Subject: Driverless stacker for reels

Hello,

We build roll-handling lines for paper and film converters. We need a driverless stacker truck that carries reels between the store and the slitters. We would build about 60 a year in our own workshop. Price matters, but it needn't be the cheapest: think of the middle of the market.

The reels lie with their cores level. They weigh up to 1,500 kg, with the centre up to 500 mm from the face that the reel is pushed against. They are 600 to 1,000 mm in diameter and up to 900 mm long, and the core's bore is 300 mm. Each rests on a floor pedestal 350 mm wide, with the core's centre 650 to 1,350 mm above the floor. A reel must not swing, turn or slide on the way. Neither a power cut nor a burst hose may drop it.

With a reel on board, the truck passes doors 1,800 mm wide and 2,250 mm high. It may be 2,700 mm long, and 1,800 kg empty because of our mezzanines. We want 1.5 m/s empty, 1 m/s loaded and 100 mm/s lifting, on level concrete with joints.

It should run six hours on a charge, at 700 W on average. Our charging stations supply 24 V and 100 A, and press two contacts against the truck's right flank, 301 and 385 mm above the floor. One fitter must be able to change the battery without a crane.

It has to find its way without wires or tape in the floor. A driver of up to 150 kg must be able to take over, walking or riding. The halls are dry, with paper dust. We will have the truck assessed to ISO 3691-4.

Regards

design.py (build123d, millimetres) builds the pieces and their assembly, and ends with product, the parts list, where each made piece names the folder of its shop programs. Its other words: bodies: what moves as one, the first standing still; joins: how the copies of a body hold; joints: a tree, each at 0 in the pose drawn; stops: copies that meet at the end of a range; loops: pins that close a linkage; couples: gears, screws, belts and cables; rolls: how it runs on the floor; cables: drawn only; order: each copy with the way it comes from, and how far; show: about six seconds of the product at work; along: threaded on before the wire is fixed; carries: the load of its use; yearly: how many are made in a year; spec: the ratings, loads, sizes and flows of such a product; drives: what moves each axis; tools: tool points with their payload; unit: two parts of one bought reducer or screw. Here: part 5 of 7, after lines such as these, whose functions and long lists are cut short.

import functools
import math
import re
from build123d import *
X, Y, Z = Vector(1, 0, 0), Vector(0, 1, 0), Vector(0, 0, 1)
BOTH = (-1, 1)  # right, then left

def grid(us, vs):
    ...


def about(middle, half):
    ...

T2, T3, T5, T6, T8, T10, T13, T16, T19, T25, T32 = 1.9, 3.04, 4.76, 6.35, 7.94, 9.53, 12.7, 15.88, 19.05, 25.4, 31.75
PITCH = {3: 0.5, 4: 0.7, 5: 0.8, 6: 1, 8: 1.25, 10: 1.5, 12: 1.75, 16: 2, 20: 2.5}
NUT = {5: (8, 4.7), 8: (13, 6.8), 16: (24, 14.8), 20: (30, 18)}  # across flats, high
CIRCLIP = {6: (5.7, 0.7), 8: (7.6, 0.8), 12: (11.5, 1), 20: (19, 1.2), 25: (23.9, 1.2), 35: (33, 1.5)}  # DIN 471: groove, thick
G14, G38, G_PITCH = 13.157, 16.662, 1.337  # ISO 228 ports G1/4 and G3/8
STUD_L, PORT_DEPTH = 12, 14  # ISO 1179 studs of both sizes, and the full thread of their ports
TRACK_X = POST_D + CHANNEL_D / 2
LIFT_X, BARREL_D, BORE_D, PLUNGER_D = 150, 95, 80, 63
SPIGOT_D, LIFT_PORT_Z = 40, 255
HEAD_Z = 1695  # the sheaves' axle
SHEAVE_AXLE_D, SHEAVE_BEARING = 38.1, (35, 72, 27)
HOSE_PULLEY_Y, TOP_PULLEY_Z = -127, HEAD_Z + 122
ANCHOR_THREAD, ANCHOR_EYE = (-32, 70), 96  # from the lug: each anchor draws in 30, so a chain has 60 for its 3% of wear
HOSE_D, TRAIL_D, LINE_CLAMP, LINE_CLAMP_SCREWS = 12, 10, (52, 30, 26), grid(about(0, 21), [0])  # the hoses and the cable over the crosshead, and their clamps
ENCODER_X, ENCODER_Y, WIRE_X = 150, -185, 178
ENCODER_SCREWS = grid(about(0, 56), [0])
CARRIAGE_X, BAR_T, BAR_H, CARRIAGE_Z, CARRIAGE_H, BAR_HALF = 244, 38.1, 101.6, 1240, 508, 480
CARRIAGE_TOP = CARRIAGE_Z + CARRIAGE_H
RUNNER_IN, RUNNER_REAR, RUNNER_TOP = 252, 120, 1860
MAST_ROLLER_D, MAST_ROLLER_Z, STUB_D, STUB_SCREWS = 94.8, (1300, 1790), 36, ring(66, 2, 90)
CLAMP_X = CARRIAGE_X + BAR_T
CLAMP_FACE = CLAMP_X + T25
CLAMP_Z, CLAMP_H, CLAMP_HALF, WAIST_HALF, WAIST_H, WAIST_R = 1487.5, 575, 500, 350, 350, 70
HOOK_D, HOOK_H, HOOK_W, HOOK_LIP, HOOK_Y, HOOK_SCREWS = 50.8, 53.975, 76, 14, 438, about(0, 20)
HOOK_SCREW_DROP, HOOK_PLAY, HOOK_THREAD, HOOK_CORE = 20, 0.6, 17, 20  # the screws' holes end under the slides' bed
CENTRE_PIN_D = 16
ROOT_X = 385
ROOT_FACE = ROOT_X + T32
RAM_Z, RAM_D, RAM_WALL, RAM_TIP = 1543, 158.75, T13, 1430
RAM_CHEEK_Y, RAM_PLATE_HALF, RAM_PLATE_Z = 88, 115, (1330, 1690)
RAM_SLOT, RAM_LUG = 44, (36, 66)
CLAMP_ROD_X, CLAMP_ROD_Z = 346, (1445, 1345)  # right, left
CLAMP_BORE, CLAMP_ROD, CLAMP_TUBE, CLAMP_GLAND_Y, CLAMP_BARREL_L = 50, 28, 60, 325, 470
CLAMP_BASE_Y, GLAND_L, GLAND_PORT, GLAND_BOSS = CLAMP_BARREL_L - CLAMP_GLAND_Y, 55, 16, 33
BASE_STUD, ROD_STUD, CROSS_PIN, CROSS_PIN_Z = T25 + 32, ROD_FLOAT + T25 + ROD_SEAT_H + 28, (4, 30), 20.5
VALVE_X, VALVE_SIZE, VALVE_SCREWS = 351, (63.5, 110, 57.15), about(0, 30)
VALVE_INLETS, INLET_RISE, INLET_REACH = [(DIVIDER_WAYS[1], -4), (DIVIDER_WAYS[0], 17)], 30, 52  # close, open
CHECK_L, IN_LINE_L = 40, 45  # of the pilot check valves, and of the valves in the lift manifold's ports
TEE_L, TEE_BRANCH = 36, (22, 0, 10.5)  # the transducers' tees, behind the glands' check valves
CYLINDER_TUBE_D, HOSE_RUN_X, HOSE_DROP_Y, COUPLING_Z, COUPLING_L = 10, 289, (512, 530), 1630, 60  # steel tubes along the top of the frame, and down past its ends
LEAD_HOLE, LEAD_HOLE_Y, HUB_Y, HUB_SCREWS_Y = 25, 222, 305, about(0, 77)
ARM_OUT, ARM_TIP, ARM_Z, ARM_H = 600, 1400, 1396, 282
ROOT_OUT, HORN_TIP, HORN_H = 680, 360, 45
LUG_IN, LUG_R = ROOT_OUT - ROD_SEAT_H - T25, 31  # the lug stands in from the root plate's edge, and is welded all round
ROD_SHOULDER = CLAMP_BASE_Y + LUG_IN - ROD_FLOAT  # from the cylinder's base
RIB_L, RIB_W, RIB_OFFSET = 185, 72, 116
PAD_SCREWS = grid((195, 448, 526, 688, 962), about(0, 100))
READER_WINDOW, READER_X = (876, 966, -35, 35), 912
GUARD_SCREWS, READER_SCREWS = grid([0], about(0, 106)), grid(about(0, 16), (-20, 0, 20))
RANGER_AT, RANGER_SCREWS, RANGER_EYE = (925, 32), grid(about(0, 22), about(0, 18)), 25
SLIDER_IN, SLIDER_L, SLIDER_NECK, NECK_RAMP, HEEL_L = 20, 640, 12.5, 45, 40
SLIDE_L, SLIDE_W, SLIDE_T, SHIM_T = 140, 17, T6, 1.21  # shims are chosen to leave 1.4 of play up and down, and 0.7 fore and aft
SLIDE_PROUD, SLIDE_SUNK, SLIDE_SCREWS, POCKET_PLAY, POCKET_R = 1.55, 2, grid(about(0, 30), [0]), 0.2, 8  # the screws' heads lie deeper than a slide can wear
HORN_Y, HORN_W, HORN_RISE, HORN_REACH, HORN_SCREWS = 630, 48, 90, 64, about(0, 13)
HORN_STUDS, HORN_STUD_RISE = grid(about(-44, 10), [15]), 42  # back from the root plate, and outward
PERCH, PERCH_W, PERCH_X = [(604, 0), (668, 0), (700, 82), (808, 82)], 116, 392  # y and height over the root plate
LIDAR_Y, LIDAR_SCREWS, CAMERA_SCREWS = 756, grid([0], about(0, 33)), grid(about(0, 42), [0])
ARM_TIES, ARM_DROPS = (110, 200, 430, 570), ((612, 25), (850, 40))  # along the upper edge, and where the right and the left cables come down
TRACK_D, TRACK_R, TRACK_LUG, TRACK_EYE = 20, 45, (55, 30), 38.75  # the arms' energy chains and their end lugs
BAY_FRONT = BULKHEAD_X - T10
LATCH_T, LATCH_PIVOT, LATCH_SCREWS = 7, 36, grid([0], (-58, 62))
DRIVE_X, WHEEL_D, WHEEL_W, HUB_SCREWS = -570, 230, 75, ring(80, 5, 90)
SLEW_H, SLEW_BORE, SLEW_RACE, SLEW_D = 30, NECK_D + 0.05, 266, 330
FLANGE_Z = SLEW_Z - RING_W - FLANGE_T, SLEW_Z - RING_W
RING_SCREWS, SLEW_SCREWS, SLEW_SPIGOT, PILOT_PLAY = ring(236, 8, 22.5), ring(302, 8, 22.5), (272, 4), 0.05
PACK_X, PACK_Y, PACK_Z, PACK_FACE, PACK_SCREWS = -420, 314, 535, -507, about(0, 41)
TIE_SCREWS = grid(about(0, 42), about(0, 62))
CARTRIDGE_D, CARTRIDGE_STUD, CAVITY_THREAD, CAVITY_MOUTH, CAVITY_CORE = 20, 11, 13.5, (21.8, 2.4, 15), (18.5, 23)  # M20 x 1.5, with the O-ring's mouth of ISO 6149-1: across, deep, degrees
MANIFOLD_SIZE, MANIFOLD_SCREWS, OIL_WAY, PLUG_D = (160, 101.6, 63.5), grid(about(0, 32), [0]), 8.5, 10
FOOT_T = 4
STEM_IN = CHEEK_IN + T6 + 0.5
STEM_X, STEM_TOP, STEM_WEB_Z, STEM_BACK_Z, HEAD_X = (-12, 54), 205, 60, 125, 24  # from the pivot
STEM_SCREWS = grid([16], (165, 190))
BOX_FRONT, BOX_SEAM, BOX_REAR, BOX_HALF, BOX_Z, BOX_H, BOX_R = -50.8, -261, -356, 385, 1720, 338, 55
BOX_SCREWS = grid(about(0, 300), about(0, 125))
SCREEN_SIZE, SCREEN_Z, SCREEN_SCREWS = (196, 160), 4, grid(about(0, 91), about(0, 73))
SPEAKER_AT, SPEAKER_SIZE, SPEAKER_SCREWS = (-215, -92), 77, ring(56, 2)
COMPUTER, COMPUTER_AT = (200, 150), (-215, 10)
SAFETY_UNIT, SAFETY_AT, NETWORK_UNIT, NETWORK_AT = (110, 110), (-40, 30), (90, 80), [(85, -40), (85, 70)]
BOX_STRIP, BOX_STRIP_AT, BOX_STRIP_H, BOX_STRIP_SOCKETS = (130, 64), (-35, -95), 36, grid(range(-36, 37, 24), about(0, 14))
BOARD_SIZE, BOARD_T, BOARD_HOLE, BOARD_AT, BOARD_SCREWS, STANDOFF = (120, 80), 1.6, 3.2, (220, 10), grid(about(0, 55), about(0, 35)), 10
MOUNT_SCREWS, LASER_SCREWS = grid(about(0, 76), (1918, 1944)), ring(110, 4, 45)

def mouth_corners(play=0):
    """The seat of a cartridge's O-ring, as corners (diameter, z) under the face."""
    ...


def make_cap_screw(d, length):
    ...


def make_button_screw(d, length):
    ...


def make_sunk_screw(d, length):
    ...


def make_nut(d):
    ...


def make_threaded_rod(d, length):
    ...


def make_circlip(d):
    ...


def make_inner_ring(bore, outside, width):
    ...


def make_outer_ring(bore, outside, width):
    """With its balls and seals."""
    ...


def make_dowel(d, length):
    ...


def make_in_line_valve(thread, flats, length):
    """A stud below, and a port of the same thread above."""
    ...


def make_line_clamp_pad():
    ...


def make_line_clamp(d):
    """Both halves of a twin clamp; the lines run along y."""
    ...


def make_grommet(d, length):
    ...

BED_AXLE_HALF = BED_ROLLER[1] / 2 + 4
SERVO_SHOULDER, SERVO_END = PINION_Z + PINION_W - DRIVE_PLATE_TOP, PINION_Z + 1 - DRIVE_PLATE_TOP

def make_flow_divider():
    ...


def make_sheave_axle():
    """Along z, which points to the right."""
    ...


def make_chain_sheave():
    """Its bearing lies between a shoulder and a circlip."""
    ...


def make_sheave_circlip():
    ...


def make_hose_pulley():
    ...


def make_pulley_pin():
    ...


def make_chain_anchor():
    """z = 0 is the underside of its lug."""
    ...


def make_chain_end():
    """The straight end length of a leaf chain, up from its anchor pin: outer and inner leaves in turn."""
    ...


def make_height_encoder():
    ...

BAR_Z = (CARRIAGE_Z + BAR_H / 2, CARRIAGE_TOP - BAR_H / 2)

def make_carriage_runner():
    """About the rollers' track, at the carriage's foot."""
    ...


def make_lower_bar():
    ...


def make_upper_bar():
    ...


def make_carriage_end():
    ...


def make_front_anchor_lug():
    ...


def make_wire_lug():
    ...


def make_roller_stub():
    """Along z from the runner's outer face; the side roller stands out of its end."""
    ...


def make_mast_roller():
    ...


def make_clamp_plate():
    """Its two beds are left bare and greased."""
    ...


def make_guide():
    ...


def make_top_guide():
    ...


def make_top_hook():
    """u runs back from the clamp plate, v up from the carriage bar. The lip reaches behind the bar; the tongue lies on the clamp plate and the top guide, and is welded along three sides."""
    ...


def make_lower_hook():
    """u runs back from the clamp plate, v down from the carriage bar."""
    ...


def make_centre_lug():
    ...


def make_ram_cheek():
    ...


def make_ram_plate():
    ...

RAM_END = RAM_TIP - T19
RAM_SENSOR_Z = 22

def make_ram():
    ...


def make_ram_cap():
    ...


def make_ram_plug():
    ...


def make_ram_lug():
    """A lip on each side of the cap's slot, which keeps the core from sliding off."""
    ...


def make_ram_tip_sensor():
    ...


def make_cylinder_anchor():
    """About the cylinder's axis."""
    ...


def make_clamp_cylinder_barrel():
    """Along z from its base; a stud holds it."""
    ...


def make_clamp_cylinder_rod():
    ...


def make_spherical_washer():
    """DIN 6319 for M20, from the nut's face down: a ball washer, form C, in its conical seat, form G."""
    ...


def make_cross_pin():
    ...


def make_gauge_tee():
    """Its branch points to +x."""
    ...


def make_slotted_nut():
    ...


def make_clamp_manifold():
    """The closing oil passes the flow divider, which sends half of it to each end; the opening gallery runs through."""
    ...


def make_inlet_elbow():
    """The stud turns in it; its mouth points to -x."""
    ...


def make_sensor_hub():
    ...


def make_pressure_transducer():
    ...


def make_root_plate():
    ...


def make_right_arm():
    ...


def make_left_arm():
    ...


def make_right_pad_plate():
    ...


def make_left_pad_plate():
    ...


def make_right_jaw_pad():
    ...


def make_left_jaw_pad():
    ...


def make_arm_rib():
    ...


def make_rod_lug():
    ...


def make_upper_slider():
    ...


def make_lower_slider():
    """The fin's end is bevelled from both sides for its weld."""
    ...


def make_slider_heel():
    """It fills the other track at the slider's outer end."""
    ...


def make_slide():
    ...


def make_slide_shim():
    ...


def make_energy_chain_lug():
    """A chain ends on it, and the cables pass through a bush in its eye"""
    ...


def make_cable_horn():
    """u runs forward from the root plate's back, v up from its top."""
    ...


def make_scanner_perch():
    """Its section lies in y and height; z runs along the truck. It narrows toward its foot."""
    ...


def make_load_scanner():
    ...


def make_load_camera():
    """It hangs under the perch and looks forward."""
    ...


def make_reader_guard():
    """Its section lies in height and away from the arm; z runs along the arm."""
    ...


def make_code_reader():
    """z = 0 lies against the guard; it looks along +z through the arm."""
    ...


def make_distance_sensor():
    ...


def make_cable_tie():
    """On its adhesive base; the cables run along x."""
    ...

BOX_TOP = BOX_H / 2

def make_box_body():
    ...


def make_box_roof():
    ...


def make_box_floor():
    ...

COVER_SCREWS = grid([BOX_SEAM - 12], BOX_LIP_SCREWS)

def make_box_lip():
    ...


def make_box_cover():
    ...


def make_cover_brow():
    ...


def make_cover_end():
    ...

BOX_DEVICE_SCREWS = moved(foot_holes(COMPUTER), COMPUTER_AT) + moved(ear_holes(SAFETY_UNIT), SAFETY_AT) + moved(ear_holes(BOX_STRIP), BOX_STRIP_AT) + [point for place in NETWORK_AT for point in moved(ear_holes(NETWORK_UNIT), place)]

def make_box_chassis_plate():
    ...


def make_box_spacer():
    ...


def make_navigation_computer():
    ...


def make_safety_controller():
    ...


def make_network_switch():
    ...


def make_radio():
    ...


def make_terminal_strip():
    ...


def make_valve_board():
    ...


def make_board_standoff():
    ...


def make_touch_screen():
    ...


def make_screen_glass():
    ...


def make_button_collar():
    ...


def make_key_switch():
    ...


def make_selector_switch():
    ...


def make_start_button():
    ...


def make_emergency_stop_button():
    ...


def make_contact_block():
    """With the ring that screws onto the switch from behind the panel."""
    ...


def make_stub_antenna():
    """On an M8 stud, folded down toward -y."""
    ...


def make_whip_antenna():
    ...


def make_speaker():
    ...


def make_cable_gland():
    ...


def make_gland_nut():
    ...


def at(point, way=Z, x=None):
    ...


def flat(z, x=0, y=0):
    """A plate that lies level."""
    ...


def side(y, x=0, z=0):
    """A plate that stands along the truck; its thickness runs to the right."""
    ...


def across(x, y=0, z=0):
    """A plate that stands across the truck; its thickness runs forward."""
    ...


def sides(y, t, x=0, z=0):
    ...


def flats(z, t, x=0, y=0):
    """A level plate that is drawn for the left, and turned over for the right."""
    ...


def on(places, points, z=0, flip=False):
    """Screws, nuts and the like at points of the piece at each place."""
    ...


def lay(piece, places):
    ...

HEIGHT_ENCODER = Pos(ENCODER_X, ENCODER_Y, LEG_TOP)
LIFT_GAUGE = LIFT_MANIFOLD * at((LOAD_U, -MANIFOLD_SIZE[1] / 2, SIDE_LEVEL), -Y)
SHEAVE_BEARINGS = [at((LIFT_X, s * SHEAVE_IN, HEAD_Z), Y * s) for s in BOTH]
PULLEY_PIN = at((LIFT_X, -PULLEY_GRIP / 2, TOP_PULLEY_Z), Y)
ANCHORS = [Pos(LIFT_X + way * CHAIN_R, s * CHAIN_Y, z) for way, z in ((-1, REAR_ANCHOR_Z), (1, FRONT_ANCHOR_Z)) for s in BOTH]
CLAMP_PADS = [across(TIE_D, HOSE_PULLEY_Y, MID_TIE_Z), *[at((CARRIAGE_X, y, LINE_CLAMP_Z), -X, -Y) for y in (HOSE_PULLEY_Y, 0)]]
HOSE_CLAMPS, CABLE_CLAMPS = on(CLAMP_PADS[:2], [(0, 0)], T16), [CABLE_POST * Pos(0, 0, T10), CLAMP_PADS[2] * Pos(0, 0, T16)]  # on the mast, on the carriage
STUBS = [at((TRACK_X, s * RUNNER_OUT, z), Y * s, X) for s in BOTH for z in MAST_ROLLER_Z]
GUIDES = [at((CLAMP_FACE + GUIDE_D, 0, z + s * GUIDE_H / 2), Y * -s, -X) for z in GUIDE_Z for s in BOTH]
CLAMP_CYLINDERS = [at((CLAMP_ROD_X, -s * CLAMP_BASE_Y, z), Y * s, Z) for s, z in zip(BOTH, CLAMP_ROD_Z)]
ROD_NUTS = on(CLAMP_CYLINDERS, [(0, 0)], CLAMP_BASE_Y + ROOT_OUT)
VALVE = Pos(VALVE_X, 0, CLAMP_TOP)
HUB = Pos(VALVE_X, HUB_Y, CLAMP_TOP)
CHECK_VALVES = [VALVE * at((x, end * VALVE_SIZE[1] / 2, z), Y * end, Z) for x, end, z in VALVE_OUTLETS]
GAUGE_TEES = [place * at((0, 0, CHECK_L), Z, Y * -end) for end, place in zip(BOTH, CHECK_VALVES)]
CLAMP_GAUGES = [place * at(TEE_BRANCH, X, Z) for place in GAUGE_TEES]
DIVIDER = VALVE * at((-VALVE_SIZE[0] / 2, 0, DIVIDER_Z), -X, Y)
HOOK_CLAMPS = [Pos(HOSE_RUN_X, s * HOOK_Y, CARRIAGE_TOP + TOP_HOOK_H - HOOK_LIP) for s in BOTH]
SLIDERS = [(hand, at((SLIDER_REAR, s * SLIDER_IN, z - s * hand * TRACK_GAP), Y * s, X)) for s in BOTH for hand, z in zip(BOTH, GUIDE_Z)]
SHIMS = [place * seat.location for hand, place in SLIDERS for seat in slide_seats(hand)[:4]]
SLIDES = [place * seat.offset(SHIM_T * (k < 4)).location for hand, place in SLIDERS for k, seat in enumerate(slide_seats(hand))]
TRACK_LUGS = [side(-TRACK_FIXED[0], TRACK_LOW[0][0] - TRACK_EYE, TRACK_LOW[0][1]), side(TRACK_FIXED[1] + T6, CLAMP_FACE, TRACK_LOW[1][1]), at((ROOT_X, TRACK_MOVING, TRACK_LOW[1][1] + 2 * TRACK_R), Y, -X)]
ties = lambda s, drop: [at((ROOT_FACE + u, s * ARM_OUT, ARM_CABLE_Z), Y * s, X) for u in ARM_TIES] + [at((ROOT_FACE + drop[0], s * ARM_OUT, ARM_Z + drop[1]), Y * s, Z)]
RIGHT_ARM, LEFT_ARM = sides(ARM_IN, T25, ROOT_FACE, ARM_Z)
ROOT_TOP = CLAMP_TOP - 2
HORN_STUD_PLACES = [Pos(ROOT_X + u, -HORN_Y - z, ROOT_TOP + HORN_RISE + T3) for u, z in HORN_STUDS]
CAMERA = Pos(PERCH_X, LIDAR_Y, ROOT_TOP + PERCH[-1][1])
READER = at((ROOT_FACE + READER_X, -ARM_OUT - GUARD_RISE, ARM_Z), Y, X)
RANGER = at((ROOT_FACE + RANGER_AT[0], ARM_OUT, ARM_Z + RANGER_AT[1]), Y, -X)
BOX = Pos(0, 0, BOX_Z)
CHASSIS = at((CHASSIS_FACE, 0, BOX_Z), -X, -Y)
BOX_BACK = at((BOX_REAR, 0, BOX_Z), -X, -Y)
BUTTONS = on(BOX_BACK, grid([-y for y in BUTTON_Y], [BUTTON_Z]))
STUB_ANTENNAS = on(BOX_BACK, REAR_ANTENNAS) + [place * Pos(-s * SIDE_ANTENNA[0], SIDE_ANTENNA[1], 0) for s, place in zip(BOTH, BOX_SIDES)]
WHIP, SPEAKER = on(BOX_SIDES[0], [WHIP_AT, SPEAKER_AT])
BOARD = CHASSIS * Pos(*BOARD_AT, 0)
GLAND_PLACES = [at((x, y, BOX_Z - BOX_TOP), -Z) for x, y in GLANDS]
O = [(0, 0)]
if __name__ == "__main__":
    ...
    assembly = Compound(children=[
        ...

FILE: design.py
        at((LIFT_X, 0, HEAD_Z), -Y) * make_sheave_axle(),  # Sheave axle-1
        *lay(make_chain_sheave(), on(SHEAVE_BEARINGS, O, SHEAVE_BEARING[2] / 2)),  # Chain sheave
        *lay(make_inner_ring(*SHEAVE_BEARING), SHEAVE_BEARINGS),  # Sheave bearing inner
        *lay(make_outer_ring(*SHEAVE_BEARING), SHEAVE_BEARINGS),  # Sheave bearing outer
        *lay(make_circlip(35), on(SHEAVE_BEARINGS, O, SHEAVE_BEARING[2] + 0.05)),  # Circlip 35
        *lay(make_sheave_circlip(), on(SHEAVE_BEARINGS, O, -0.05, True)),  # Sheave circlip
        *lay(make_hose_pulley(), [at((LIFT_X, HOSE_PULLEY_Y, HEAD_Z), Y), at((LIFT_X, 0, TOP_PULLEY_Z), Y)]),  # Hose pulley
        PULLEY_PIN * make_pulley_pin(),  # Pulley pin-1
        *lay(make_chain_anchor(), ANCHORS),  # Chain anchor
        *lay(make_nut(16), [place for anchor in ANCHORS for place in on(anchor, O, T25) + on(anchor, O, flip=True)]),  # Anchor nut
        *lay(make_chain_end(), on(ANCHORS, O, ANCHOR_EYE)),  # Chain end
        *lay(make_line_clamp_pad(), CLAMP_PADS),  # Line clamp pad
        *lay(make_line_clamp(HOSE_D), HOSE_CLAMPS),  # Hose clamp
        *lay(make_line_clamp(TRAIL_D), CABLE_CLAMPS),  # Cable clamp
        *lay(make_cap_screw(5, 35), on(HOSE_CLAMPS + CABLE_CLAMPS, LINE_CLAMP_SCREWS, LINE_CLAMP[2])),  # Line clamp screw
        HEIGHT_ENCODER * make_height_encoder(),  # Height encoder-1
        *lay(make_cap_screw(6, 16), on(HEIGHT_ENCODER, ENCODER_SCREWS, FOOT_T)),  # Encoder screw
        # Carriage
        *lay(make_carriage_runner(), sides(RUNNER_IN, T25, TRACK_X, CARRIAGE_Z)),  # Carriage runner
        at((CARRIAGE_X + BAR_T / 2, 0, BAR_Z[0]), Y, Z) * make_lower_bar(),  # Lower bar-1
        at((CARRIAGE_X + BAR_T / 2, 0, BAR_Z[1]), Y, Z) * make_upper_bar(),  # Upper bar-1
        *lay(make_carriage_end(), sides(BAR_HALF, T19, CARRIAGE_X, CARRIAGE_Z)),  # Carriage end
        *lay(make_front_anchor_lug(), ANCHORS[2:]),  # Front anchor lug
        flat(BAR_Z[1], WIRE_X, ENCODER_Y) * make_wire_lug(),  # Wire lug-1
        Pos(CARRIAGE_X + BAR_T / 2, 0, CARRIAGE_TOP - 22) * make_dowel(CENTRE_PIN_D, 40),  # Centre pin-1
        *lay(make_roller_stub(), STUBS),  # Mast roller stub
        *lay(make_mast_roller(), STUBS),  # Mast roller
        *lay(make_cap_screw(12, 40), on(STUBS, STUB_SCREWS, -T25, True)),  # Stub screw
        # Clamp frame
        across(CLAMP_X, 0, CLAMP_Z) * make_clamp_plate(),  # Clamp plate-1
        *lay(make_guide(), GUIDES[:3]),  # Guide
        GUIDES[3] * make_top_guide(),  # Top guide-1
        *lay(make_top_hook(), [at((CLAMP_X, s * HOOK_Y, CARRIAGE_TOP), Y, -X) for s in BOTH]),  # Top hook
        *lay(make_lower_hook(), [at((CLAMP_X, s * HOOK_Y, CARRIAGE_Z), -Y, -X) for s in BOTH]),  # Lower hook
        *lay(make_cap_screw(12, 65), [at((CLAMP_X - HOOK_D, s * HOOK_Y + u, CARRIAGE_Z - HOOK_SCREW_DROP), -X) for s in BOTH for u in HOOK_SCREWS]),  # Hook screw
        flat(CARRIAGE_TOP, CARRIAGE_X + BAR_T / 2) * make_centre_lug(),  # Centre lug-1
        *lay(make_ram_cheek(), sides(RAM_CHEEK_Y, T16, CLAMP_FACE, CLAMP_Z)),  # Ram cheek
        across(ROOT_X, 0, RAM_Z) * make_ram_plate(),  # Ram plate-1
        across(ROOT_FACE, 0, RAM_Z) * make_ram(),  # Ram-1
        across(RAM_END - T10, 0, RAM_Z) * make_ram_plug(),  # Ram plug-1
        across(RAM_END, 0, RAM_Z) * make_ram_cap(),  # Ram cap-1
        *lay(make_ram_lug(), sides(RAM_SLOT / 2, T19, RAM_TIP, RAM_Z + 33)),  # Ram lug
        across(RAM_END, 0, RAM_Z + RAM_SENSOR_Z) * make_ram_tip_sensor(),  # Ram tip sensor-1
        *lay(make_cylinder_anchor(), [side(CLAMP_BASE_Y + T25, CLAMP_ROD_X, CLAMP_ROD_Z[0]), side(-CLAMP_BASE_Y, CLAMP_ROD_X, CLAMP_ROD_Z[1])]),  # Cylinder anchor
        *lay(make_clamp_cylinder_barrel(), CLAMP_CYLINDERS),  # Clamp cylinder barrel
        *lay(make_clamp_cylinder_rod(), CLAMP_CYLINDERS),  # Clamp cylinder rod
        *lay(make_nut(20), on(CLAMP_CYLINDERS, O, -T25, True)),  # Cylinder nut
        *lay(make_spherical_washer(), ROD_NUTS),  # Spherical washer
        *lay(make_slotted_nut(), ROD_NUTS),  # Slotted nut
        *lay(make_cross_pin(), [place * at((0, CROSS_PIN[1] / 2, CROSS_PIN_Z), Y) for place in ROD_NUTS]),  # Cross pin
        VALVE * make_clamp_manifold(),  # Clamp manifold-1
        *lay(make_cap_screw(8, 65), on(VALVE, grid([0], VALVE_SCREWS), VALVE_SIZE[2])),  # Clamp manifold screw
        DIVIDER * make_flow_divider(),  # Flow divider-1
        *lay(make_in_line_valve(G14, 19, CHECK_L), CHECK_VALVES),  # Pilot check valve
        *lay(make_inlet_elbow(), on(VALVE, VALVE_INLETS, VALVE_SIZE[2])),  # Inlet elbow
        *lay(make_gauge_tee(), GAUGE_TEES),  # Gauge tee
        *lay(make_pressure_transducer(), [*CLAMP_GAUGES, LIFT_GAUGE]),  # Pressure transducer
        *lay(make_line_clamp(CYLINDER_TUBE_D), HOOK_CLAMPS),  # Cylinder tube clamp
        *lay(make_cap_screw(5, 35), on(HOOK_CLAMPS, LINE_CLAMP_SCREWS, LINE_CLAMP[2])),  # Cylinder tube clamp screw
        HUB * make_sensor_hub(),  # Sensor hub-1
        *lay(make_cap_screw(4, 12), on(HUB, grid([0], HUB_SCREWS_Y), FOOT_T)),  # Hub screw
        *lay(make_energy_chain_lug(), TRACK_LUGS),  # Energy chain lug
        *lay(make_grommet(TRACK_D, 7), on(TRACK_LUGS, [(TRACK_EYE, 0)], T6)),  # Lug bush
        # Arms
        *lay(make_root_plate(), [at((ROOT_X, 0, CLAMP_Z), X, Y * s) for s in BOTH]),  # Root plate
        RIGHT_ARM * make_right_arm(),  # Right arm-1
        LEFT_ARM * make_left_arm(),  # Left arm-1
        *lay(make_arm_rib(), [flats(z - T13 / 2, T13, ROOT_FACE, ARM_OUT)[k] for k in (0, 1) for z in about(ARM_Z, RIB_OFFSET)]),  # Arm rib

        *lay(make_rod_lug(), [sides(LUG_IN, T25, CLAMP_ROD_X, z)[k] for k, z in enumerate(CLAMP_ROD_Z)]),  # Rod lug
        *lay(make_lower_slider(), [place for _, place in SLIDERS[::2]]),  # Lower slider
        *lay(make_upper_slider(), [place for _, place in SLIDERS[1::2]]),  # Upper slider
        *lay(make_slider_heel(), [place * at((0, 0, SLIDER_L - HEEL_L / 2), Y * -hand, X) for hand, place in SLIDERS]),  # Slider heel
        *lay(make_slide(), SLIDES),  # Slide
        *lay(make_slide_shim(), SHIMS),  # Slide shim
        *lay(make_sunk_screw(4, 12), on(SLIDES, SLIDE_SCREWS, SLIDE_T - SLIDE_SUNK)),  # Slide screw
        RIGHT_ARM * Pos(0, 0, -T5) * make_right_pad_plate(),  # Right pad plate-1
        LEFT_ARM * Pos(0, 0, T25) * make_left_pad_plate(),  # Left pad plate-1
        RIGHT_ARM * Pos(0, 0, -T5 - T6) * make_right_jaw_pad(),  # Right jaw pad-1
        LEFT_ARM * Pos(0, 0, T25 + T5) * make_left_jaw_pad(),  # Left jaw pad-1
        *lay(make_sunk_screw(5, 16), on(RIGHT_ARM, PAD_SCREWS, -T5, True) + on(LEFT_ARM, PAD_SCREWS, T25 + T5)),  # Pad screw
        side(-HORN_Y, ROOT_X, ROOT_TOP) * make_cable_horn(),  # Cable horn-1
        *lay(make_threaded_rod(5, 70), on(HORN_STUD_PLACES, O, HORN_STUD_RISE)),  # Horn stud
        *lay(make_nut(5), HORN_STUD_PLACES),  # Horn stud nut
        across(PERCH_X, 0, ROOT_TOP) * make_scanner_perch(),  # Scanner perch-1
        *lay(make_cap_screw(6, 16), [Pos(ROOT_FACE - 11, s * HORN_Y + u, ROOT_TOP + t) for s, t in zip(BOTH, (T3, T6)) for u in HORN_SCREWS]),  # Horn screw with thread lock
        CAMERA * make_load_camera(),  # Load camera-1
        CAMERA * Pos(0, 0, T6) * make_load_scanner(),  # Load scanner-1
        *lay(make_cap_screw(4, 12), on(CAMERA, CAMERA_SCREWS, T6) + on(CAMERA, LIDAR_SCREWS, T6 + FOOT_T)),  # Camera screw with thread lock
        at((ROOT_FACE + READER_X, -ARM_OUT, ARM_Z), X, Z) * make_reader_guard(),  # Reader guard-1
        *lay(make_cap_screw(6, 16), on(RIGHT_ARM * Pos(READER_X, 0, 0), GUARD_SCREWS, T25 + T3)),  # Guard screw
        READER * make_code_reader(),  # Code reader-1
        *lay(make_cap_screw(4, 10), on(READER, READER_SCREWS, -T3, True)),  # Reader screw
        RANGER * make_distance_sensor(),  # Distance sensor-1
        *lay(make_cap_screw(5, 12), on(RANGER, RANGER_SCREWS, FOOT_T)),  # Distance sensor screw
        *lay(make_cable_tie(), [place for s, drop in zip(BOTH, ARM_DROPS) for place in ties(s, drop)]),  # Cable tie
        # Control box
        BOX * make_box_body(),  # Box body-1
        flat(BOX_Z + BOX_TOP - T2) * make_box_roof(),  # Box roof-1
        flat(BOX_Z - BOX_TOP) * make_box_floor(),  # Box floor-1
        *lay(make_box_lip(), [flat(BOX_Z - BOX_TOP + T2), flat(BOX_Z + BOX_TOP - T2 - T5)]),  # Box lip
        BOX * make_box_cover(),  # Box cover-1
        BOX * make_cover_brow(),  # Cover brow-1
        *lay(make_cover_end(), [flat(BOX_Z - BOX_TOP), flat(BOX_Z + BOX_TOP - T2)]),  # Cover end
        *lay(make_button_screw(5, 8), on(BOX, COVER_SCREWS, -BOX_TOP, True) + on(BOX, COVER_SCREWS, BOX_TOP)),  # Cover screw
        CHASSIS * Pos(0, 0, -T5) * make_box_chassis_plate(),  # Box chassis plate-1
        *lay(make_box_spacer(), on(CHASSIS, BOX_SCREWS, -T5, True)),  # Box spacer
        *lay(make_cap_screw(6, 25), on(CHASSIS, BOX_SCREWS)),  # Box screw
        CHASSIS * Pos(*COMPUTER_AT, 0) * make_navigation_computer(),  # Navigation computer-1
        CHASSIS * Pos(*SAFETY_AT, 0) * make_safety_controller(),  # Safety controller-1
        CHASSIS * Pos(*NETWORK_AT[0], 0) * make_network_switch(),  # Network switch-1
        CHASSIS * Pos(*NETWORK_AT[1], 0) * make_radio(),  # Radio-1
        CHASSIS * Pos(*BOX_STRIP_AT, 0) * make_terminal_strip(),  # Terminal strip-1
        *lay(make_cap_screw(5, 12), on(CHASSIS, BOX_DEVICE_SCREWS, FOOT_T)),  # Box device screw
        BOARD * Pos(0, 0, STANDOFF) * make_valve_board(),  # Valve board-1
        *lay(make_board_standoff(), on(BOARD, BOARD_SCREWS)),  # Board standoff
        *lay(make_cap_screw(3, 6), on(BOARD, BOARD_SCREWS, STANDOFF + BOARD_T)),  # Board screw
        BOX_BACK * Pos(0, SCREEN_Z, 0) * make_touch_screen(),  # Touch screen-1
        BOX_BACK * Pos(0, SCREEN_Z, 7) * make_screen_glass(),  # Screen glass-1
        *lay(make_cap_screw(4, 8), on(BOX_BACK * Pos(0, SCREEN_Z, 0), SCREEN_SCREWS, -T2, True)),  # Screen screw
        *lay(make_button_collar(), BUTTONS),  # Button collar
        BUTTONS[0] * Pos(0, 0, 1) * make_key_switch(),  # Key switch-1
        *lay(make_selector_switch(), on(BUTTONS[1:3], O, 1)),  # Selector switch
        BUTTONS[3] * Pos(0, 0, 1) * make_start_button(),  # Start button-1
        BUTTONS[4] * Pos(0, 0, 1) * make_emergency_stop_button(),  # Emergency stop button-1
        *lay(make_contact_block(), on(BUTTONS, O, -T2)),  # Contact block
        *lay(make_stub_antenna(), STUB_ANTENNAS),  # Stub antenna
        WHIP * make_whip_antenna(),  # Whip antenna-1
        *lay(make_nut(8), on([*STUB_ANTENNAS, WHIP], O, -T2, True)),  # Antenna nut
        SPEAKER * make_speaker(),  # Speaker-1
        *lay(make_cap_screw(4, 10), on(SPEAKER, SPEAKER_SCREWS, -T2, True)),  # Speaker screw
        *lay(make_cable_gland(), GLAND_PLACES),  # Cable gland
        *lay(make_gland_nut(), on(GLAND_PLACES, O, -T2, True)),  # Gland nut
    ])


# ---------------------------------------------------------------- product


def n(text):
    """'Sill, Leg 1-2, Guide 3' names the copies Sill-1, Leg-1, Leg-2 and Guide-3."""
    copies = []
    for item in text.split(", "):
        name, first, last = re.fullmatch(r"(.+?)(?: (\d+)(?:-(\d+))?)?", item).groups()
        copies += [f"{name}-{k}" for k in range(int(first or 1), int(last or first or 1) + 1)]
    return copies


def made(material, finish, names):
    return {name: {"folder": name.lower().replace(" ", "_"), "material": material, "finish": finish} for name in names.split(", ")}


def stock(size, names, **more):
    return {name: {"bought": size, **more} for name in names.split(", ")}


def unit(name, material, finish, grams, *threads):
    return {"bought": name, "material": material, "finish": finish, "grams": grams, **({"threads": [t for group in threads for t in group]} if threads else {})}


def thread(d, start, end, male=False, pitch=None):
    return [{"male": male, "d": d, "pitch": pitch or PITCH[d], "from": list(start), "to": list(end)}]


def taps(d, points, z0, z1):
    return [t for point in points for t in thread(d, (*point, z0), (*point, z1))]


def stud(d, z0, z1, pitch=None):
    return thread(d, (0, 0, z0), (0, 0, z1), True, pitch)


def cartridge(name, grams, finish="zinc steel"):
    return unit(f"{name}, M20 x 1.5", STEEL, finish, grams, stud(CARTRIDGE_D, mouth_corners()[-1][1], -CARTRIDGE_STUD, 1.5))


def solenoid(kind):
    return cartridge(f"solenoid cartridge valve {kind}, 24 V 20 W, 30 l/min", 420, BLACK)


def g_stud(size):
    return stud(size, 0, -STUD_L, G_PITCH)


def g_port(size, mouth, way):
    return thread(size, mouth, Vector(mouth) + way * PORT_DEPTH, pitch=G_PITCH)


def in_line(name, grams, port, length, *more):
    return unit(name, STEEL, ZINC, grams, g_stud(port), g_port(port, (0, 0, length), -Z), *more)


S235, S355, C45, SHEET, STEEL, ALU, PLASTIC = "mild steel S235", "structural steel S355", "steel C45", "steel DC01", "steel", "aluminium", "PA6"
RED, BLACK, CREAM, GREY, ZINC, DARK, RUBBER = "#e02a1c paint", "#1b1d22 paint", "#f1ecdc paint", "grey paint", "zinc steel", "#17181b plastic", "black rubber"
DRIVE_UNIT = "vertical drive unit: AC motor 24 V 2.2 kW, spur and bevel gearbox 30:1, spring brake 16 N m, two-channel safety encoder"
STEERING_UNIT = "servo motor 24 V 400 W with absolute encoder and planetary gearbox 40:1"
SLEWING_BEARING = "sealed four-point slewing bearing 208 x 330 x 30, with centring bore and spigot"
CASTOR = "sprung swivel castor, 125 x 50 polyurethane, 600 kg"
LIFT_CYLINDER = "hydraulic lift cylinder 80/63 x 575, single acting, 160 bar"
CLAMP_CYLINDER = "hydraulic cylinder 50/28 x 350, double acting, 160 bar, with linear position encoder"
CHAIN = "leaf chain LH1234, 19.05 pitch, 75 kN, with M16 anchor bolt"
COMBINED_ROLLER = "combined mast roller bearing 95 on a flanged stub, 35 kN, side roller set by an eccentric"
TILLER_UNIT = "tiller head 24 V CAN with travel, lift and horn keys and collision switch"
DOOR_HINGE, DOOR_LATCH = "screw-on butt hinge 76 x 60, die-cast zinc", "swing-handle quarter-turn latch 144 x 30"
TILLER_STRUT, PLATFORM_STRUT = "gas spring with eyes 6/15, stroke 60, length 185, 250 N", "gas spring with eyes 8/18, oil-damped both ways, stroke 100, length 285, 500 N"
TOUCH_SCREEN = "touch screen 7 inch 24 V 6 W"
CONVEYOR_ROLLER = "conveyor roller 50 x 120 on ball bearings, axle 12 tapped M8, 160 kg"

PIECES = {
    **made(S355, BLACK, "Leg, Leg cheek, Inner leg cheek, Bogie stop, Rocker, Sill, Sill web, Outer sill, Outer web, Side plate, Foot channel, Right upright, Left upright, Right post, Left post"),
    **made(S355, BLACK, "Mast tie, Top tie, Bottom tie, Cylinder shelf, Shelf gusset, Cylinder stay, Rear anchor lug, Anchor gusset, Mast stop, Carriage stop, Crosshead, Pulley cheek, Drive plate"),
    **made(S355, BLACK, "Carriage runner, Lower bar, Upper bar, Carriage end, Front anchor lug, Wire lug"),
    **made(S235, BLACK, "Leg nose, Foot cap, Foot disc, Post cap, Mast duct, Box rail, Laser mount, Mount gusset, Beacon bracket, Bridge leg, Bridge top, Tiller base, Tiller cheek, Stem side, Stem front, Stem back"),
    **made(S235, BLACK, "Bracket back, Bracket cheek, Platform stop, Bracket lug, Platform arm, Platform tread, Platform belly, Platform side, Tread lug, Lug foot, Switch lug"),
    **made(S235, BLACK, "Right pad plate, Left pad plate, Cable horn, Scanner perch, Reader guard, Chain guard, Pulley cap, Line clamp pad, Cable post"),
    **made(S235, RED, "Body shell, Front wall, Battery floor, Bulkhead, Deck, Castor shelf, Bumper rail, Door, Door stop, Bracket backing, Scanner bracket, Right hood post, Left hood post, Lid tab, Steering stop, Battery keeper, Battery guide, Battery bar, Roller bearer"),
    **made(S235, RED, "Drive pad, Battery stop bracket, Battery stop"),
    **made(S355, CREAM, "Clamp plate, Guide, Top guide, Top hook, Lower hook, Centre lug, Ram cheek, Ram plate, Ram, Ram plug, Ram cap, Ram lug, Cylinder anchor"),
    **made(S355, CREAM, "Root plate, Right arm, Left arm, Arm rib, Rod lug, Lower slider, Upper slider, Slider heel, Energy chain lug"),
    **made("stainless steel 304", "stainless steel", "Slide shim"),
    **made(SHEET, RED, "Box body, Box roof, Box floor, Box lip, Box cover, Cover brow, Cover end"),
    **made(C45, ZINC, "Roller axle, Roller spacer, Roller tube, Bogie pin, Tiller housing, Tiller shaft, Tiller pin, Short spring pin, Tiller spring pin, Platform pin, Platform spring pin, Sheave axle, Pulley pin, Pinion washer"),
    **made(C45, "blackened steel", "Ring gear, Steering pinion, Chain sheave"),
    **made(S235, ZINC, "Box chassis plate"),
    **made("aluminium 6061-T6", ALU, "Lift manifold, Clamp manifold, Controller plate, Box spacer, Laser spacer, Short eye spacer, Long eye spacer"),
    **made("acetal (POM)", DARK, "Hose pulley"),
    **made("acetal (POM)", "white plastic", "Slide"),
    **made("ABS", "#e02a1c plastic", "Rear hood, Top lid, Lid insert, Battery lid"),
    **made("rubber NR", RUBBER, "Right jaw pad, Left jaw pad, Platform mat"),
    **made("phenolic laminate", "#63d39a plastic", "Charging plate"),
    **made("copper", "copper", "Charging strip, Terminal sleeve"),
    **made("FR4", "green plastic", "Valve board"),
    **stock("ISO4762 M3x6", "Board screw"),
    **stock("ISO4762 M4x8", "Screen screw"),
    **stock("ISO4762 M4x10", "Scanner screw, Speaker screw, Angle sensor screw, Reader screw"),
    **stock("ISO4762 M4x12", "Hub screw, Camera screw with thread lock"),
    **stock("ISO4762 M5x12", "Limit switch screw, Device screw, Distance sensor screw, Box device screw, Isolator screw"),
    **stock("ISO4762 M5x30", "Laser screw"),
    **stock("ISO4762 M5x35", "Line clamp screw, Cylinder tube clamp screw"),
    **stock("ROD M5x70", "Horn stud"),
    **stock("ISO4762 M6x12", "Duct screw"),
    **stock("ISO4762 M6x16", "Mount screw, Encoder screw, Horn screw with thread lock, Guard screw"),
    **stock("ISO4762 M6x20", "Pinion screw with thread lock, Servo screw"),
    **stock("ISO4762 M6x25", "Tiller base screw, Box screw"),
    **stock("ISO4762 M8x16", "Battery roller screw"),
    **stock("ISO4762 M8x20", "Controller plate screw, Tiller housing screw"),
    **stock("ISO4762 M8x25", "Stay screw, Battery stop screw"),
    **stock("ISO4762 M8x55", "Ring gear screw"),
    **stock("ISO4762 M8x65", "Clamp manifold screw"),
    **stock("ISO4762 M8x80", "Lift manifold screw"),
    **stock("ISO4762 M8x100", "Pump tie screw"),
    **stock("ISO4762 M10x20", "Castor screw, Bridge screw"),
    **stock("ISO4762 M10x25", "Wheel screw, Bracket screw"),
    **stock("ISO4762 M10x30", "Pump screw"),
    **stock("ISO4762 M10x35", "Battery screw, Slewing screw, Drive plate screw"),
    **stock("ISO4762 M12x40", "Mast stop screw, Stub screw"),
    **stock("ISO4762 M12x65", "Hook screw"),
    **stock("ISO7380 M4x10", "Latch screw"),
    **stock("ISO7380 M5x8", "Beacon bracket screw, Cover screw"),
    **stock("ISO7380 M5x12", "Battery lid screw"),
    **stock("ISO7380 M5x20", "Charging plate screw"),
    **stock("ISO7380 M6x10", "Cheek screw"),
    **stock("ISO7380 M6x12", "Foot disc screw, Hood screw, Top lid screw, Lug foot screw"),
    **stock("ISO7380 M6x20", "Tiller head screw"),
    **stock("ISO10642 M4x12", "Slide screw"),
    **stock("ISO10642 M5x10", "Hinge screw"),
    **stock("ISO10642 M5x16", "Pad screw"),
    **stock("ISO10642 M6x20", "Strip screw"),
    **stock("ISO10642 M8x50", "Strip terminal screw"),
    **stock("ISO4026 M8x12", "Crosshead set screw"),
    **stock("ISO4032 M5", "Horn stud nut"),
    **stock("ISO4032 M8", "Strip terminal nut, Beacon nut, Antenna nut"),
    **stock("ISO4032 M16", "Anchor nut"),
    **stock("ISO4032 M20", "Cylinder nut"),
    **stock("ISO2338 16x32", "Yaw peg"),
    **stock("ISO2338 16x40", "Centre pin"),
    **stock("BEARING 6204", "Roller bearing inner, Roller bearing outer"),
    **stock("BEARING 6205", "Tiller bearing inner, Tiller bearing outer"),
    **{f"Circlip {d}": {**unit(f"shaft circlip DIN 471 {d} x {thick}, groove {groove} x {thick + 0.1:.1f}", "spring steel", "blackened steel", round(d * d / 300, 1)), "flexible": True} for d, (groove, thick) in CIRCLIP.items()},
    "Sheave circlip": {**unit("bore circlip DIN 472 72 x 2.5, groove 75 x 2.65", "spring steel", "blackened steel", 18), "flexible": True},
    "Terminal washer": unit("conical spring washer DIN 6796 M8", "spring steel", ZINC, 3.1),
    "Terminal bush": unit("push-in rubber cable bush for a 32 mm hole, 26 bore", "rubber EPDM", RUBBER, 3),
    "Cable lug": unit("tubular cable lug 25 mm2 for M8, tinned copper", "copper", "tin", 11),
    "Hose clamp": unit("twin clamp for two 12 mm hoses, polypropylene with a steel cover", "PP", DARK, 45),
    "Cable clamp": unit("twin clamp for 10 mm cables, polypropylene with a steel cover", "PP", DARK, 45),
    "Cylinder tube clamp": unit("twin clamp for two 10 mm tubes, polypropylene with a steel cover", "PP", DARK, 45),
    "Battery roller": unit(CONVEYOR_ROLLER, STEEL, ZINC, 330),
    "Battery roller axle": unit(CONVEYOR_ROLLER, STEEL, ZINC, 110, *[thread(8, (0, 0, s * BED_AXLE_HALF), (0, 0, s * (BED_AXLE_HALF - 15))) for s in BOTH]),
    "Cover washer": unit("large or penny washer ISO7093 M6, 18 x 1.6, zinc steel", STEEL, ZINC, 2.8),
    "Grommet": unit("push-in rubber cable bush for a 14 mm hole, 8 bore", "rubber EPDM", RUBBER, 1.5),
    "Lug bush": unit("push-in rubber cable bush for a 20 mm hole, 14 bore", "rubber EPDM", RUBBER, 2),
    "Pipe grommet": unit("push-in rubber cable bush for a 50 mm hole, 44 bore", "rubber EPDM", RUBBER, 8),
    "Deck grommet": unit("push-in rubber cable bush for a 30 mm hole, 24 bore", "rubber EPDM", RUBBER, 5),
    "Wall edge trim": unit("self-adhesive rubber edge trim 12 x 5, 730 long", "rubber EPDM", RUBBER, 26),
    "Bulkhead edge trim": unit("self-adhesive rubber edge trim 12 x 5, 1,340 long", "rubber EPDM", RUBBER, 48),
    "Sheave bearing inner": unit("double-row ball bearing 3207-2RS C3, 35 x 72 x 27", STEEL, STEEL, 130),
    "Sheave bearing outer": unit("double-row ball bearing 3207-2RS C3, 35 x 72 x 27", STEEL, STEEL, 310),
    "Load roller": unit("load roller 80 x 70, polyurethane on steel, for 6204 bearings, 800 kg", STEEL, "#b9ab98 plastic", 900),
    "Navigation laser": unit("navigation laser scanner 360 degrees, 24 V 8 W, fed over Ethernet", ALU, BLACK, 900, taps(5, LASER_SCREWS, 0, 12)),
    "Lift limit switch": unit("inductive proximity switch 40 x 40, 24 V, with M12 plug", PLASTIC, DARK, 150),
    "Side safety edge": unit("rubber safety edge 30 mm, 8k2, 785 long", "rubber EPDM", RUBBER, 450),
    "Rear safety edge": unit("rubber safety edge 30 mm, 8k2, 830 long", "rubber EPDM", RUBBER, 480),
    "Hinge frame leaf": unit(DOOR_HINGE, "zinc", BLACK, 90),
    "Hinge door leaf": unit(DOOR_HINGE, "zinc", BLACK, 70),
    "Latch housing": unit(DOOR_LATCH, "zinc", "white paint", 140, taps(4, LATCH_SCREWS, 0, LATCH_T - 1)),
    "Latch lever": unit(DOOR_LATCH, "zinc", "white paint", 50),
    "Latch tongue": unit(DOOR_LATCH, STEEL, ZINC, 40),
    "Status beacon": unit("LED status light 24 V 2 W on an M8 stem", PLASTIC, DARK, 80, stud(8, 0, -12)),
    "Rear scanner": unit("obstacle laser scanner 24 V 3 W with safety outputs", PLASTIC, DARK, 140),
    "Drive gearbox housing": unit(DRIVE_UNIT, "cast iron", GREY, 19000, taps(8, RING_SCREWS, *FLANGE_Z[::-1])),
    "Drive lay shaft": unit(DRIVE_UNIT, STEEL, STEEL, 1250),
    "Drive wheel shaft": unit(DRIVE_UNIT, STEEL, STEEL, 4900, taps(10, HUB_SCREWS, 20, 36)),
    "Drive taper bearing": unit(DRIVE_UNIT, STEEL, STEEL, 220),
    "Drive shaft seal": unit(DRIVE_UNIT, "rubber NBR", RUBBER, 20),
    "Traction motor stator": unit(DRIVE_UNIT, STEEL, GREY, 16000),
    "Traction motor rotor": unit(DRIVE_UNIT, STEEL, STEEL, 8000),
    "Traction brake": unit(DRIVE_UNIT, STEEL, ZINC, 3900),
    "Traction encoder": unit(DRIVE_UNIT, ALU, DARK, 150),
    "Drive wheel": unit("drive wheel 230 x 75, polyurethane on cast iron, five holes, 1,200 kg", "cast iron", "#a8502e plastic", 7500),
    "Slewing bearing inner": unit(SLEWING_BEARING, STEEL, STEEL, 3900),
    "Slewing bearing outer": unit(SLEWING_BEARING, STEEL, STEEL, 6000, taps(10, SLEW_SCREWS, SLEW_H, 4)),
    "Steering gearbox": unit(STEERING_UNIT, STEEL, GREY, 2400),
    "Steering servo motor": unit(STEERING_UNIT, ALU, BLACK, 1000),
    "Steering servo rotor": unit(STEERING_UNIT, STEEL, STEEL, 500),
    "Steering output shaft": unit(STEERING_UNIT, STEEL, STEEL, 750, taps(6, O, SERVO_END, SERVO_END + 18)),
    "Steering key": unit("parallel key DIN6885 B 6 x 6 x 18", C45, STEEL, 5),
    "Centre switch": unit("inductive proximity switch M12 x 1, 24 V", "brass", "nickel", 35, stud(12, 0, -40, 1)),
    "Castor plate": unit(CASTOR, STEEL, ZINC, 1350),
    "Castor fork": unit(CASTOR, STEEL, ZINC, 2600),
    "Castor wheel": unit(CASTOR, "cast iron", "#b9ab98 plastic", 1700),
    "Pump block": unit("power pack centre block with gear pump 5 cm3, filter, check valve and relief valve 160 bar", ALU, ALU, 5950, *[thread(10, (BAY_FRONT - PACK_X, y, 0), (BAY_FRONT - PACK_X - 24, y, 0)) for y in PACK_SCREWS], *[thread(8, (PACK_FACE - PACK_X, -u, v), (PACK_FACE - PACK_X + 20, -u, v)) for u, v in MANIFOLD_SCREWS]),
    "Oil tank": unit("power pack oil tank 5 l", STEEL, BLACK, 4600, taps(8, TIE_SCREWS, -36, -56)),  # without its oil
    "Pump motor": unit("DC pump motor 24 V 3 kW", STEEL, BLACK, 12000),
    "Raise valve": solenoid("2/2 poppet, two-port, normally closed"),  # from the pump at its side to the check valve
    "Lift relief valve": cartridge("two-port relief cartridge valve, 30 l/min, sealed at 95 bar", 150),  # ahead of the check valve, so that it limits lifting and never bears the raised load
    "Lift check valve": cartridge("two-port check cartridge valve with a hardened poppet, 30 l/min, 350 bar", 60),  # from its nose to the lift port
    "Lowering valve": solenoid("2/2 proportional poppet, two-port, normally closed, with manual release"),  # from the lift port at its side to the tank
    "Clamp valve": solenoid("3/2 spool, three-port"),  # its middle port to the pump, or at rest to the tank
    "Lowering flow valve": in_line("in-line pressure-compensated flow regulator G3/8, 15 l/min, free flow the other way", 140, G38, IN_LINE_L),  # 100 mm/s down at most, whatever the load
    "Clamp pressure valve": in_line("in-line pressure reducing valve G1/4 with reverse check, adjustable 50 to 150 bar", 130, G14, IN_LINE_L),  # 120 bar gives the pads their rated grip
    "Opening pressure valve": in_line("in-line pressure reducing valve G1/4 with reverse check, sealed at 100 bar", 130, G14, IN_LINE_L),  # a blocked rod side then sees 146 bar at most
    "Gallery plug": unit("hydraulic sealing plug M10 x 1 with its own seal, 400 bar", STEEL, ZINC, 8, stud(PLUG_D, 0, -8, 1)),
    "Port seal": {"bought": "ORING 10x2", "material": "rubber NBR"},
    "Lift hose fitting": unit("hose fitting G3/8", STEEL, ZINC, 60, g_stud(G38)),
    "Clamp hose fitting": unit("hose fitting G1/4", STEEL, ZINC, 40, g_stud(G14)),
    "Clamp tube fitting": unit("cutting-ring fitting G1/4 for a 10 x 1.5 steel tube", STEEL, ZINC, 40, g_stud(G14)),
    "Traction controller": unit("AC traction controller 24 V 250 A with brake output, CAN", ALU, DARK, 1700),
    "Pump controller": unit("DC pump controller 24 V 250 A with a current-controlled output for a proportional valve, CAN", ALU, DARK, 1700),
    "Steering drive": unit("servo drive 24 V 50 A, CAN", ALU, DARK, 450),
    "Contactor": unit("contactor 24 V coil, 250 A, with mirror contact", PLASTIC, DARK, 450),
    **{f"{name} fuse": unit(f"fuse {amps} A in its holder", PLASTIC, DARK, 120) for name, amps in (("Main", 250), ("Logic", 20), ("Steering", 50), ("Charging", 125))},
    "Logic converter": unit("isolated DC converter 24 V to 24 V, 240 W, with fused outputs and remote on/off", ALU, ALU, 550),
    "Junction box": unit("junction box with 24 keyed sockets on spring terminals, 24 V 16 A", PLASTIC, "grey plastic", 480),
    "Isolator": unit("battery isolator switch 250 A", PLASTIC, "red plastic", 330),
    "Battery": unit("LiFePO4 battery 24 V 250 Ah in a steel case with a pull handle and a stop lug, with BMS protection and thermistors", STEEL, GREY, 125000),
    "Tiller angle sensor": unit("hollow-shaft absolute angle encoder 24 V, 25 bore", PLASTIC, DARK, 70),
    "Tiller brake switch": unit("inductive proximity switch M8 x 1, 24 V, antivalent outputs", "brass", "nickel", 12, stud(8, 0, 0.5 - T6, 1)),
    "Platform switch": unit("inductive proximity switch M12 x 1, 24 V, antivalent outputs", "brass", "nickel", 30, stud(12, 0, -30, 1)),
    "Presence mat": unit("pressure-sensitive switch mat 3 mm, 8k2, cut to size", "rubber NBR", RUBBER, 490),
    "Tiller gas spring barrel": unit(TILLER_STRUT, STEEL, BLACK, 55),
    "Tiller gas spring rod": unit(TILLER_STRUT, STEEL, "chrome", 28),
    "Tiller head": unit(TILLER_UNIT, PLASTIC, DARK, 1300, *[thread(6, (x - HEAD_X, s * STEM_IN, z - STEM_TOP), (x - HEAD_X, s * 5, z - STEM_TOP)) for s in BOTH for x, z in STEM_SCREWS]),
    "Right grip": unit(TILLER_UNIT, PLASTIC, DARK, 220),
    "Left grip": unit(TILLER_UNIT, PLASTIC, DARK, 220),
    "Travel switch": unit(TILLER_UNIT, PLASTIC, "#e0662a plastic", 30),
    "Collision switch": unit(TILLER_UNIT, PLASTIC, "#d0281e plastic", 50),
    "Thumb key": unit(TILLER_UNIT, PLASTIC, "#e0662a plastic", 4),
    "Horn key": unit(TILLER_UNIT, PLASTIC, "#e0662a plastic", 7),
    "Platform gas spring barrel": unit(PLATFORM_STRUT, STEEL, BLACK, 115),
    "Platform gas spring rod": unit(PLATFORM_STRUT, STEEL, "chrome", 76),
    "Lift cylinder barrel": unit(LIFT_CYLINDER, STEEL, BLACK, 20000, g_port(G38, (0, -54, LIFT_PORT_Z), Y)),
    "Lift cylinder rod": unit(LIFT_CYLINDER, STEEL, "chrome", 21000),
    "Burst valve": unit("hose burst valve G3/8", STEEL, ZINC, 110, g_stud(G38)),
    "Chain anchor": unit(CHAIN, STEEL, "blackened steel", 235, stud(16, *ANCHOR_THREAD)),
    "Chain end": unit(CHAIN, STEEL, "blackened steel", 750),
    "Height encoder": unit("draw-wire absolute encoder 2 m, 24 V, CAN", ALU, "#3f6fb5 paint", 650),
    "Mast roller stub": unit(COMBINED_ROLLER, STEEL, STEEL, 1450, taps(12, STUB_SCREWS, 0, 16)),
    "Mast roller": unit(COMBINED_ROLLER, STEEL, STEEL, 1020),
    "Ram tip sensor": unit("photoelectric sensor M12 x 1, 24 V", "brass", "nickel", 35, stud(12, 0, -40, 1)),
    "Clamp cylinder barrel": unit(CLAMP_CYLINDER, STEEL, CREAM, 4400, stud(20, -T25, -BASE_STUD), g_port(G14, (0, 0, -BASE_STUD), Z), g_port(G14, (GLAND_BOSS, 0, CLAMP_BARREL_L - GLAND_L + GLAND_PORT), -X)),
    "Clamp cylinder rod": unit(CLAMP_CYLINDER, STEEL, "chrome", 2800, stud(20, ROD_SHOULDER + ROD_STUD, CLAMP_BASE_Y + ROOT_OUT - 4)),
    "Spherical washer": unit("spherical washer with conical seat DIN 6319 C and G for M20, case-hardened", STEEL, "blackened steel", 120),
    "Slotted nut": unit("slotted nut DIN 935 M20", STEEL, ZINC, 70, taps(20, O, 0, NUT[20][1])),
    "Cross pin": unit("slotted spring pin ISO 8752 4 x 30, heavy duty, 11.24 kN", "spring steel", "blackened steel", 1.8),
    "Inlet elbow": unit("swivel bent-tube hose elbow G1/4, 250 bar", STEEL, ZINC, 75, g_stud(G14)),
    "Flow divider": cartridge("three-port flow divider and combiner cartridge valve 50:50, 4 to 12 l/min", 100),
    "Pilot check valve": in_line("in-line pilot-operated check valve G1/4 with pilot ports, 4:1", 85, G14, CHECK_L),
    "Gauge tee": in_line("swivel run tee G1/4, 250 bar", 85, G14, TEE_L, g_port(G14, TEE_BRANCH, -X)),
    "Pressure transducer": unit("pressure transducer G1/4, 250 bar, 24 V", STEEL, "stainless steel", 80, g_stud(G14)),
    "Sensor hub": unit("M12 sensor hub 24 V, fed over Ethernet: uplink, three Ethernet and eight IO-Link sockets", PLASTIC, DARK, 280),
    "Load camera": unit("depth camera 24 V 5 W, Ethernet", ALU, BLACK, 280, taps(4, CAMERA_SCREWS, 0, -10)),
    "Load scanner": unit("laser scanner 24 V 3 W, Ethernet", ALU, "stainless steel", 170),
    "Code reader": unit("code reader 24 V 6 W with red lighting", ALU, BLACK, 300, taps(4, READER_SCREWS, 0, 10)),
    "Distance sensor": unit("laser distance sensor 24 V, with M12 plug", PLASTIC, DARK, 90),
    "Cable tie": unit("cable tie 4.8 mm on a self-adhesive base", PLASTIC, "white plastic", 2),
    "Navigation computer": unit("fanless industrial computer 24 V 45 W", ALU, BLACK, 1900),
    "Safety controller": unit("safety controller 24 V 5 W, two-channel stop circuit with contactor feedback, safe speed and direction monitor and two safety relays", PLASTIC, "yellow plastic", 350),
    "Network switch": unit("Ethernet switch 24 V 3 W, with power over Ethernet", PLASTIC, DARK, 280),
    "Terminal strip": unit("terminal strip with 8 keyed sockets and fused 24 V outputs", PLASTIC, "grey plastic", 220),
    "Radio": unit("wireless client 24 V 6 W, five aerials", PLASTIC, DARK, 330),
    "Board standoff": unit("brass standoff M3 x 10, male and female", "brass", "brass", 2, stud(3, 0, -6), taps(3, O, STANDOFF, STANDOFF - 7)),
    "Touch screen": unit(TOUCH_SCREEN, PLASTIC, DARK, 620, taps(4, SCREEN_SCREWS, 0, 7.5)),
    "Screen glass": unit(TOUCH_SCREEN, "glass", "#2c3a4a plastic", 70),
    "Button collar": unit("legend collar 44 mm for a 22 mm switch", PLASTIC, "yellow plastic", 1),
    "Key switch": unit("key switch head 22 mm", PLASTIC, "chrome", 45, stud(22, 0, -14, 1)),
    "Selector switch": unit("selector switch head 22 mm", PLASTIC, DARK, 20, stud(22, 0, -14, 1)),
    "Start button": unit("push button head 22 mm", PLASTIC, "green plastic", 15, stud(22, 0, -14, 1)),
    "Emergency stop button": unit("emergency stop button head 22 mm, latching", PLASTIC, "red plastic", 30, stud(22, 0, -14, 1)),
    "Contact block": unit("two-pole contact block 24 V 6 A with its ring nut", PLASTIC, DARK, 30, thread(22, (0, 0, 0), (0, 0, -14), pitch=1)),
    "Stub antenna": unit("swivel antenna 2.4 and 5 GHz on an M8 stud", PLASTIC, DARK, 30, stud(8, 0, -12)),
    "Whip antenna": unit("whip antenna 4G on an M8 stud", PLASTIC, DARK, 40, stud(8, 0, -12)),
    "Speaker": unit("voice alarm speaker 24 V 5 W", PLASTIC, DARK, 130, taps(4, SPEAKER_SCREWS, 0, 10)),
    "Cable gland": unit("nylon gland body M20 x 1.5 with a multi-cable insert", PLASTIC, DARK, 10, stud(20, 0, -9, 1.5)),
    "Gland nut": unit("gland locknut M20 x 1.5, nylon", PLASTIC, DARK, 2, thread(20, (0, 0, 0), (0, 0, 5), pitch=1.5)),
}


def bogie(k):
    return n(f"Rocker {2 * k + 1}-{2 * k + 2}, Roller axle {2 * k + 1}-{2 * k + 2}, Roller tube {2 * k + 1}-{2 * k + 2}, Roller spacer {4 * k + 1}-{4 * k + 4}, Roller bearing inner {4 * k + 1}-{4 * k + 4}")


def arm(k):
    hand, span = ("Right", "Left")[k], lambda name, count: f"{name} {count * k + 1}-{count * (k + 1)}"
    shared = {"Root plate": 1, "Arm rib": 2, "Rod lug": 1, "Lower slider": 1, "Upper slider": 1, "Slider heel": 2, "Slide": 12, "Slide shim": 8, "Slide screw": 24, "Pad screw": 10, "Horn screw with thread lock": 2, "Cable tie": 5, "Clamp cylinder rod": 1, "Spherical washer": 1, "Slotted nut": 1, "Cross pin": 1}
    return n(f"{hand} arm, {hand} pad plate, {hand} jaw pad, " + ", ".join(span(*item) for item in shared.items()))


HANDS = ("right", "left")
TILLER_HEAD_PARTS = "Tiller head, Right grip, Left grip, Travel switch 1-2, Collision switch, Thumb key 1-2, Horn key"
BODIES = {
    "frame": n("Sill"),
    **{f"{hand} bogie": bogie(k) for k, hand in enumerate(HANDS)},
    **{f"load roller {k}": n(f"Load roller {k}, Roller bearing outer {2 * k - 1}-{2 * k}") for k in (1, 2, 3, 4)},
    **{f"{hand} castor": n(f"Castor fork {k + 1}") for k, hand in enumerate(HANDS)},
    **{f"{hand} castor wheel": n(f"Castor wheel {k + 1}") for k, hand in enumerate(HANDS)},
    **{f"battery roller {k}": n(f"Battery roller {k}") for k in (1, 2, 3, 4)},

    "drive unit": n("Drive gearbox housing, Drive taper bearing 1-2, Drive shaft seal, Traction motor stator, Traction brake, Traction encoder, Ring gear, Slewing bearing inner, Ring gear screw 1-8"),
    "drive wheel": n("Drive wheel, Drive wheel shaft, Wheel screw 1-5"),
    "lay shaft": n("Drive lay shaft"),
    "traction rotor": n("Traction motor rotor"),
    "steering pinion": n("Steering pinion, Steering output shaft, Steering key, Pinion washer, Pinion screw with thread lock"),
    "steering rotor": n("Steering servo rotor"),
    "door": n("Door, Hinge door leaf 1-2, Hinge screw 5-8, Latch housing, Latch screw 1-2"),
    "latch": n("Latch lever, Latch tongue"),
    "tiller post": n("Tiller shaft, Tiller bearing inner 1-2, Circlip 25 1, Yaw peg, Tiller base, Tiller base screw 1-4, Tiller cheek 1-2, Tiller brake switch 1-2, Short spring pin, Circlip 6 1, Short eye spacer 1-2"),
    "tiller": n("Stem side 1-2, Stem front, Stem back, Tiller pin 1-2, Circlip 12 1-2, Tiller spring pin, Circlip 6 2, Long eye spacer 1-2, Tiller head screw 1-4, " + TILLER_HEAD_PARTS),
    "tiller strut": n("Tiller gas spring barrel"),
    "tiller strut rod": n("Tiller gas spring rod"),
    "platform": n("Platform arm 1-2, Platform tread, Presence mat, Platform mat, Platform belly, Platform side 1-2, Tread lug 1-2, Lug foot, Lug foot screw 1-2, Platform spring pin 2, Circlip 8 2"),
    "platform strut": n("Platform gas spring barrel"),
    "platform strut rod": n("Platform gas spring rod"),
    "crosshead": n("Lift cylinder rod, Crosshead, Crosshead set screw 1-2, Pulley cheek 1-2, Chain guard 1-2, Pulley cap, Sheave axle, Sheave bearing inner 1-2, Circlip 35 1-2, Circlip 25 2-3, Pulley pin"),
    **{f"{hand} sheave": n(f"Chain sheave {k + 1}, Sheave bearing outer {k + 1}, Sheave circlip {k + 1}") for k, hand in enumerate(HANDS)},
    "hose pulley": n("Hose pulley 1"),
    "cable pulley": n("Hose pulley 2"),
    "carriage": n("Carriage runner 1-2, Lower bar, Upper bar, Carriage end 1-2, Front anchor lug 1-2, Wire lug, Centre pin, Mast roller stub 1-4, Stub screw 1-8, Chain anchor 3-4, Anchor nut 5-8, Chain end 3-4")
    + n("Line clamp pad 2-3, Hose clamp 2, Cable clamp 2, Line clamp screw 3-4, Line clamp screw 7-8, Energy chain lug 1-2, Lug bush 1-2")
    + n("Clamp plate, Guide 1-3, Top guide, Top hook 1-2, Lower hook 1-2, Hook screw 1-4, Centre lug, Ram cheek 1-2, Ram plate, Ram, Ram plug, Ram cap, Ram lug 1-2, Ram tip sensor")
    + n("Cylinder anchor 1-2, Clamp cylinder barrel 1-2, Cylinder nut 1-2, Clamp manifold, Clamp manifold screw 1-2, Flow divider, Pilot check valve 1-4, Inlet elbow 1-2, Gauge tee 1-2, Pressure transducer 1-2")
    + n("Clamp tube fitting 1-8, Cylinder tube clamp 1-2, Cylinder tube clamp screw 1-4, Sensor hub, Hub screw 1-2"),
    **{f"mast roller {k}": n(f"Mast roller {k}") for k in (1, 2, 3, 4)},
    "right arm": arm(0) + n("Cable horn, Horn stud 1-2, Horn stud nut 1-2, Reader guard, Guard screw 1-2, Code reader, Reader screw 1-6"),
    "left arm": arm(1) + n("Scanner perch, Load scanner, Load camera, Camera screw with thread lock 1-4, Distance sensor, Distance sensor screw 1-4, Energy chain lug 3, Lug bush 3"),
}


def join(how, *pairs):
    """Each copy left of the colon is joined to each one right of it."""
    return [[a, b, how] for pair in pairs for left, right in [pair.split(": ")] for a in n(left) for b in n(right)]


def twice(*pairs):
    """The same joins on the right and on the left: # counts 1, 2 and ## counts 1-2, 3-4."""
    return [pair.replace("##", span).replace("#", k).replace("@", hand) for pair in pairs for k, span, hand in (("1", "1-2", "Right"), ("2", "3-4", "Left"))]


# Welds are MAG fillet welds with a leg of 0.7 times the thinner wall and 8 mm at most: 6 mm on the sliders' necks, stitched on the control box and round the deck.
# The four guides are butt-welded to the clamp plate from outside, in their 10 mm bevels, and ground flush; nothing is welded inside a track.
# The lower sliders' fins are welded through to the horns' tips from both sides; at all four tips the welds' toes are ground smooth.
# Every screw and nut in metal is set with medium thread lock; the rods' slotted nuts are not tightened, but pinned where they leave the float.
JOINS = [
    *join("weld", "Sill, Sill web: Leg 1-2", "Sill web, Bottom tie, Shelf gusset 1-2: Sill", "Cylinder shelf: Bottom tie, Shelf gusset 1-2", "Cylinder stay: Mast tie 2", "Rear anchor lug 1-2, Anchor gusset 1-4: Mast tie 1"),
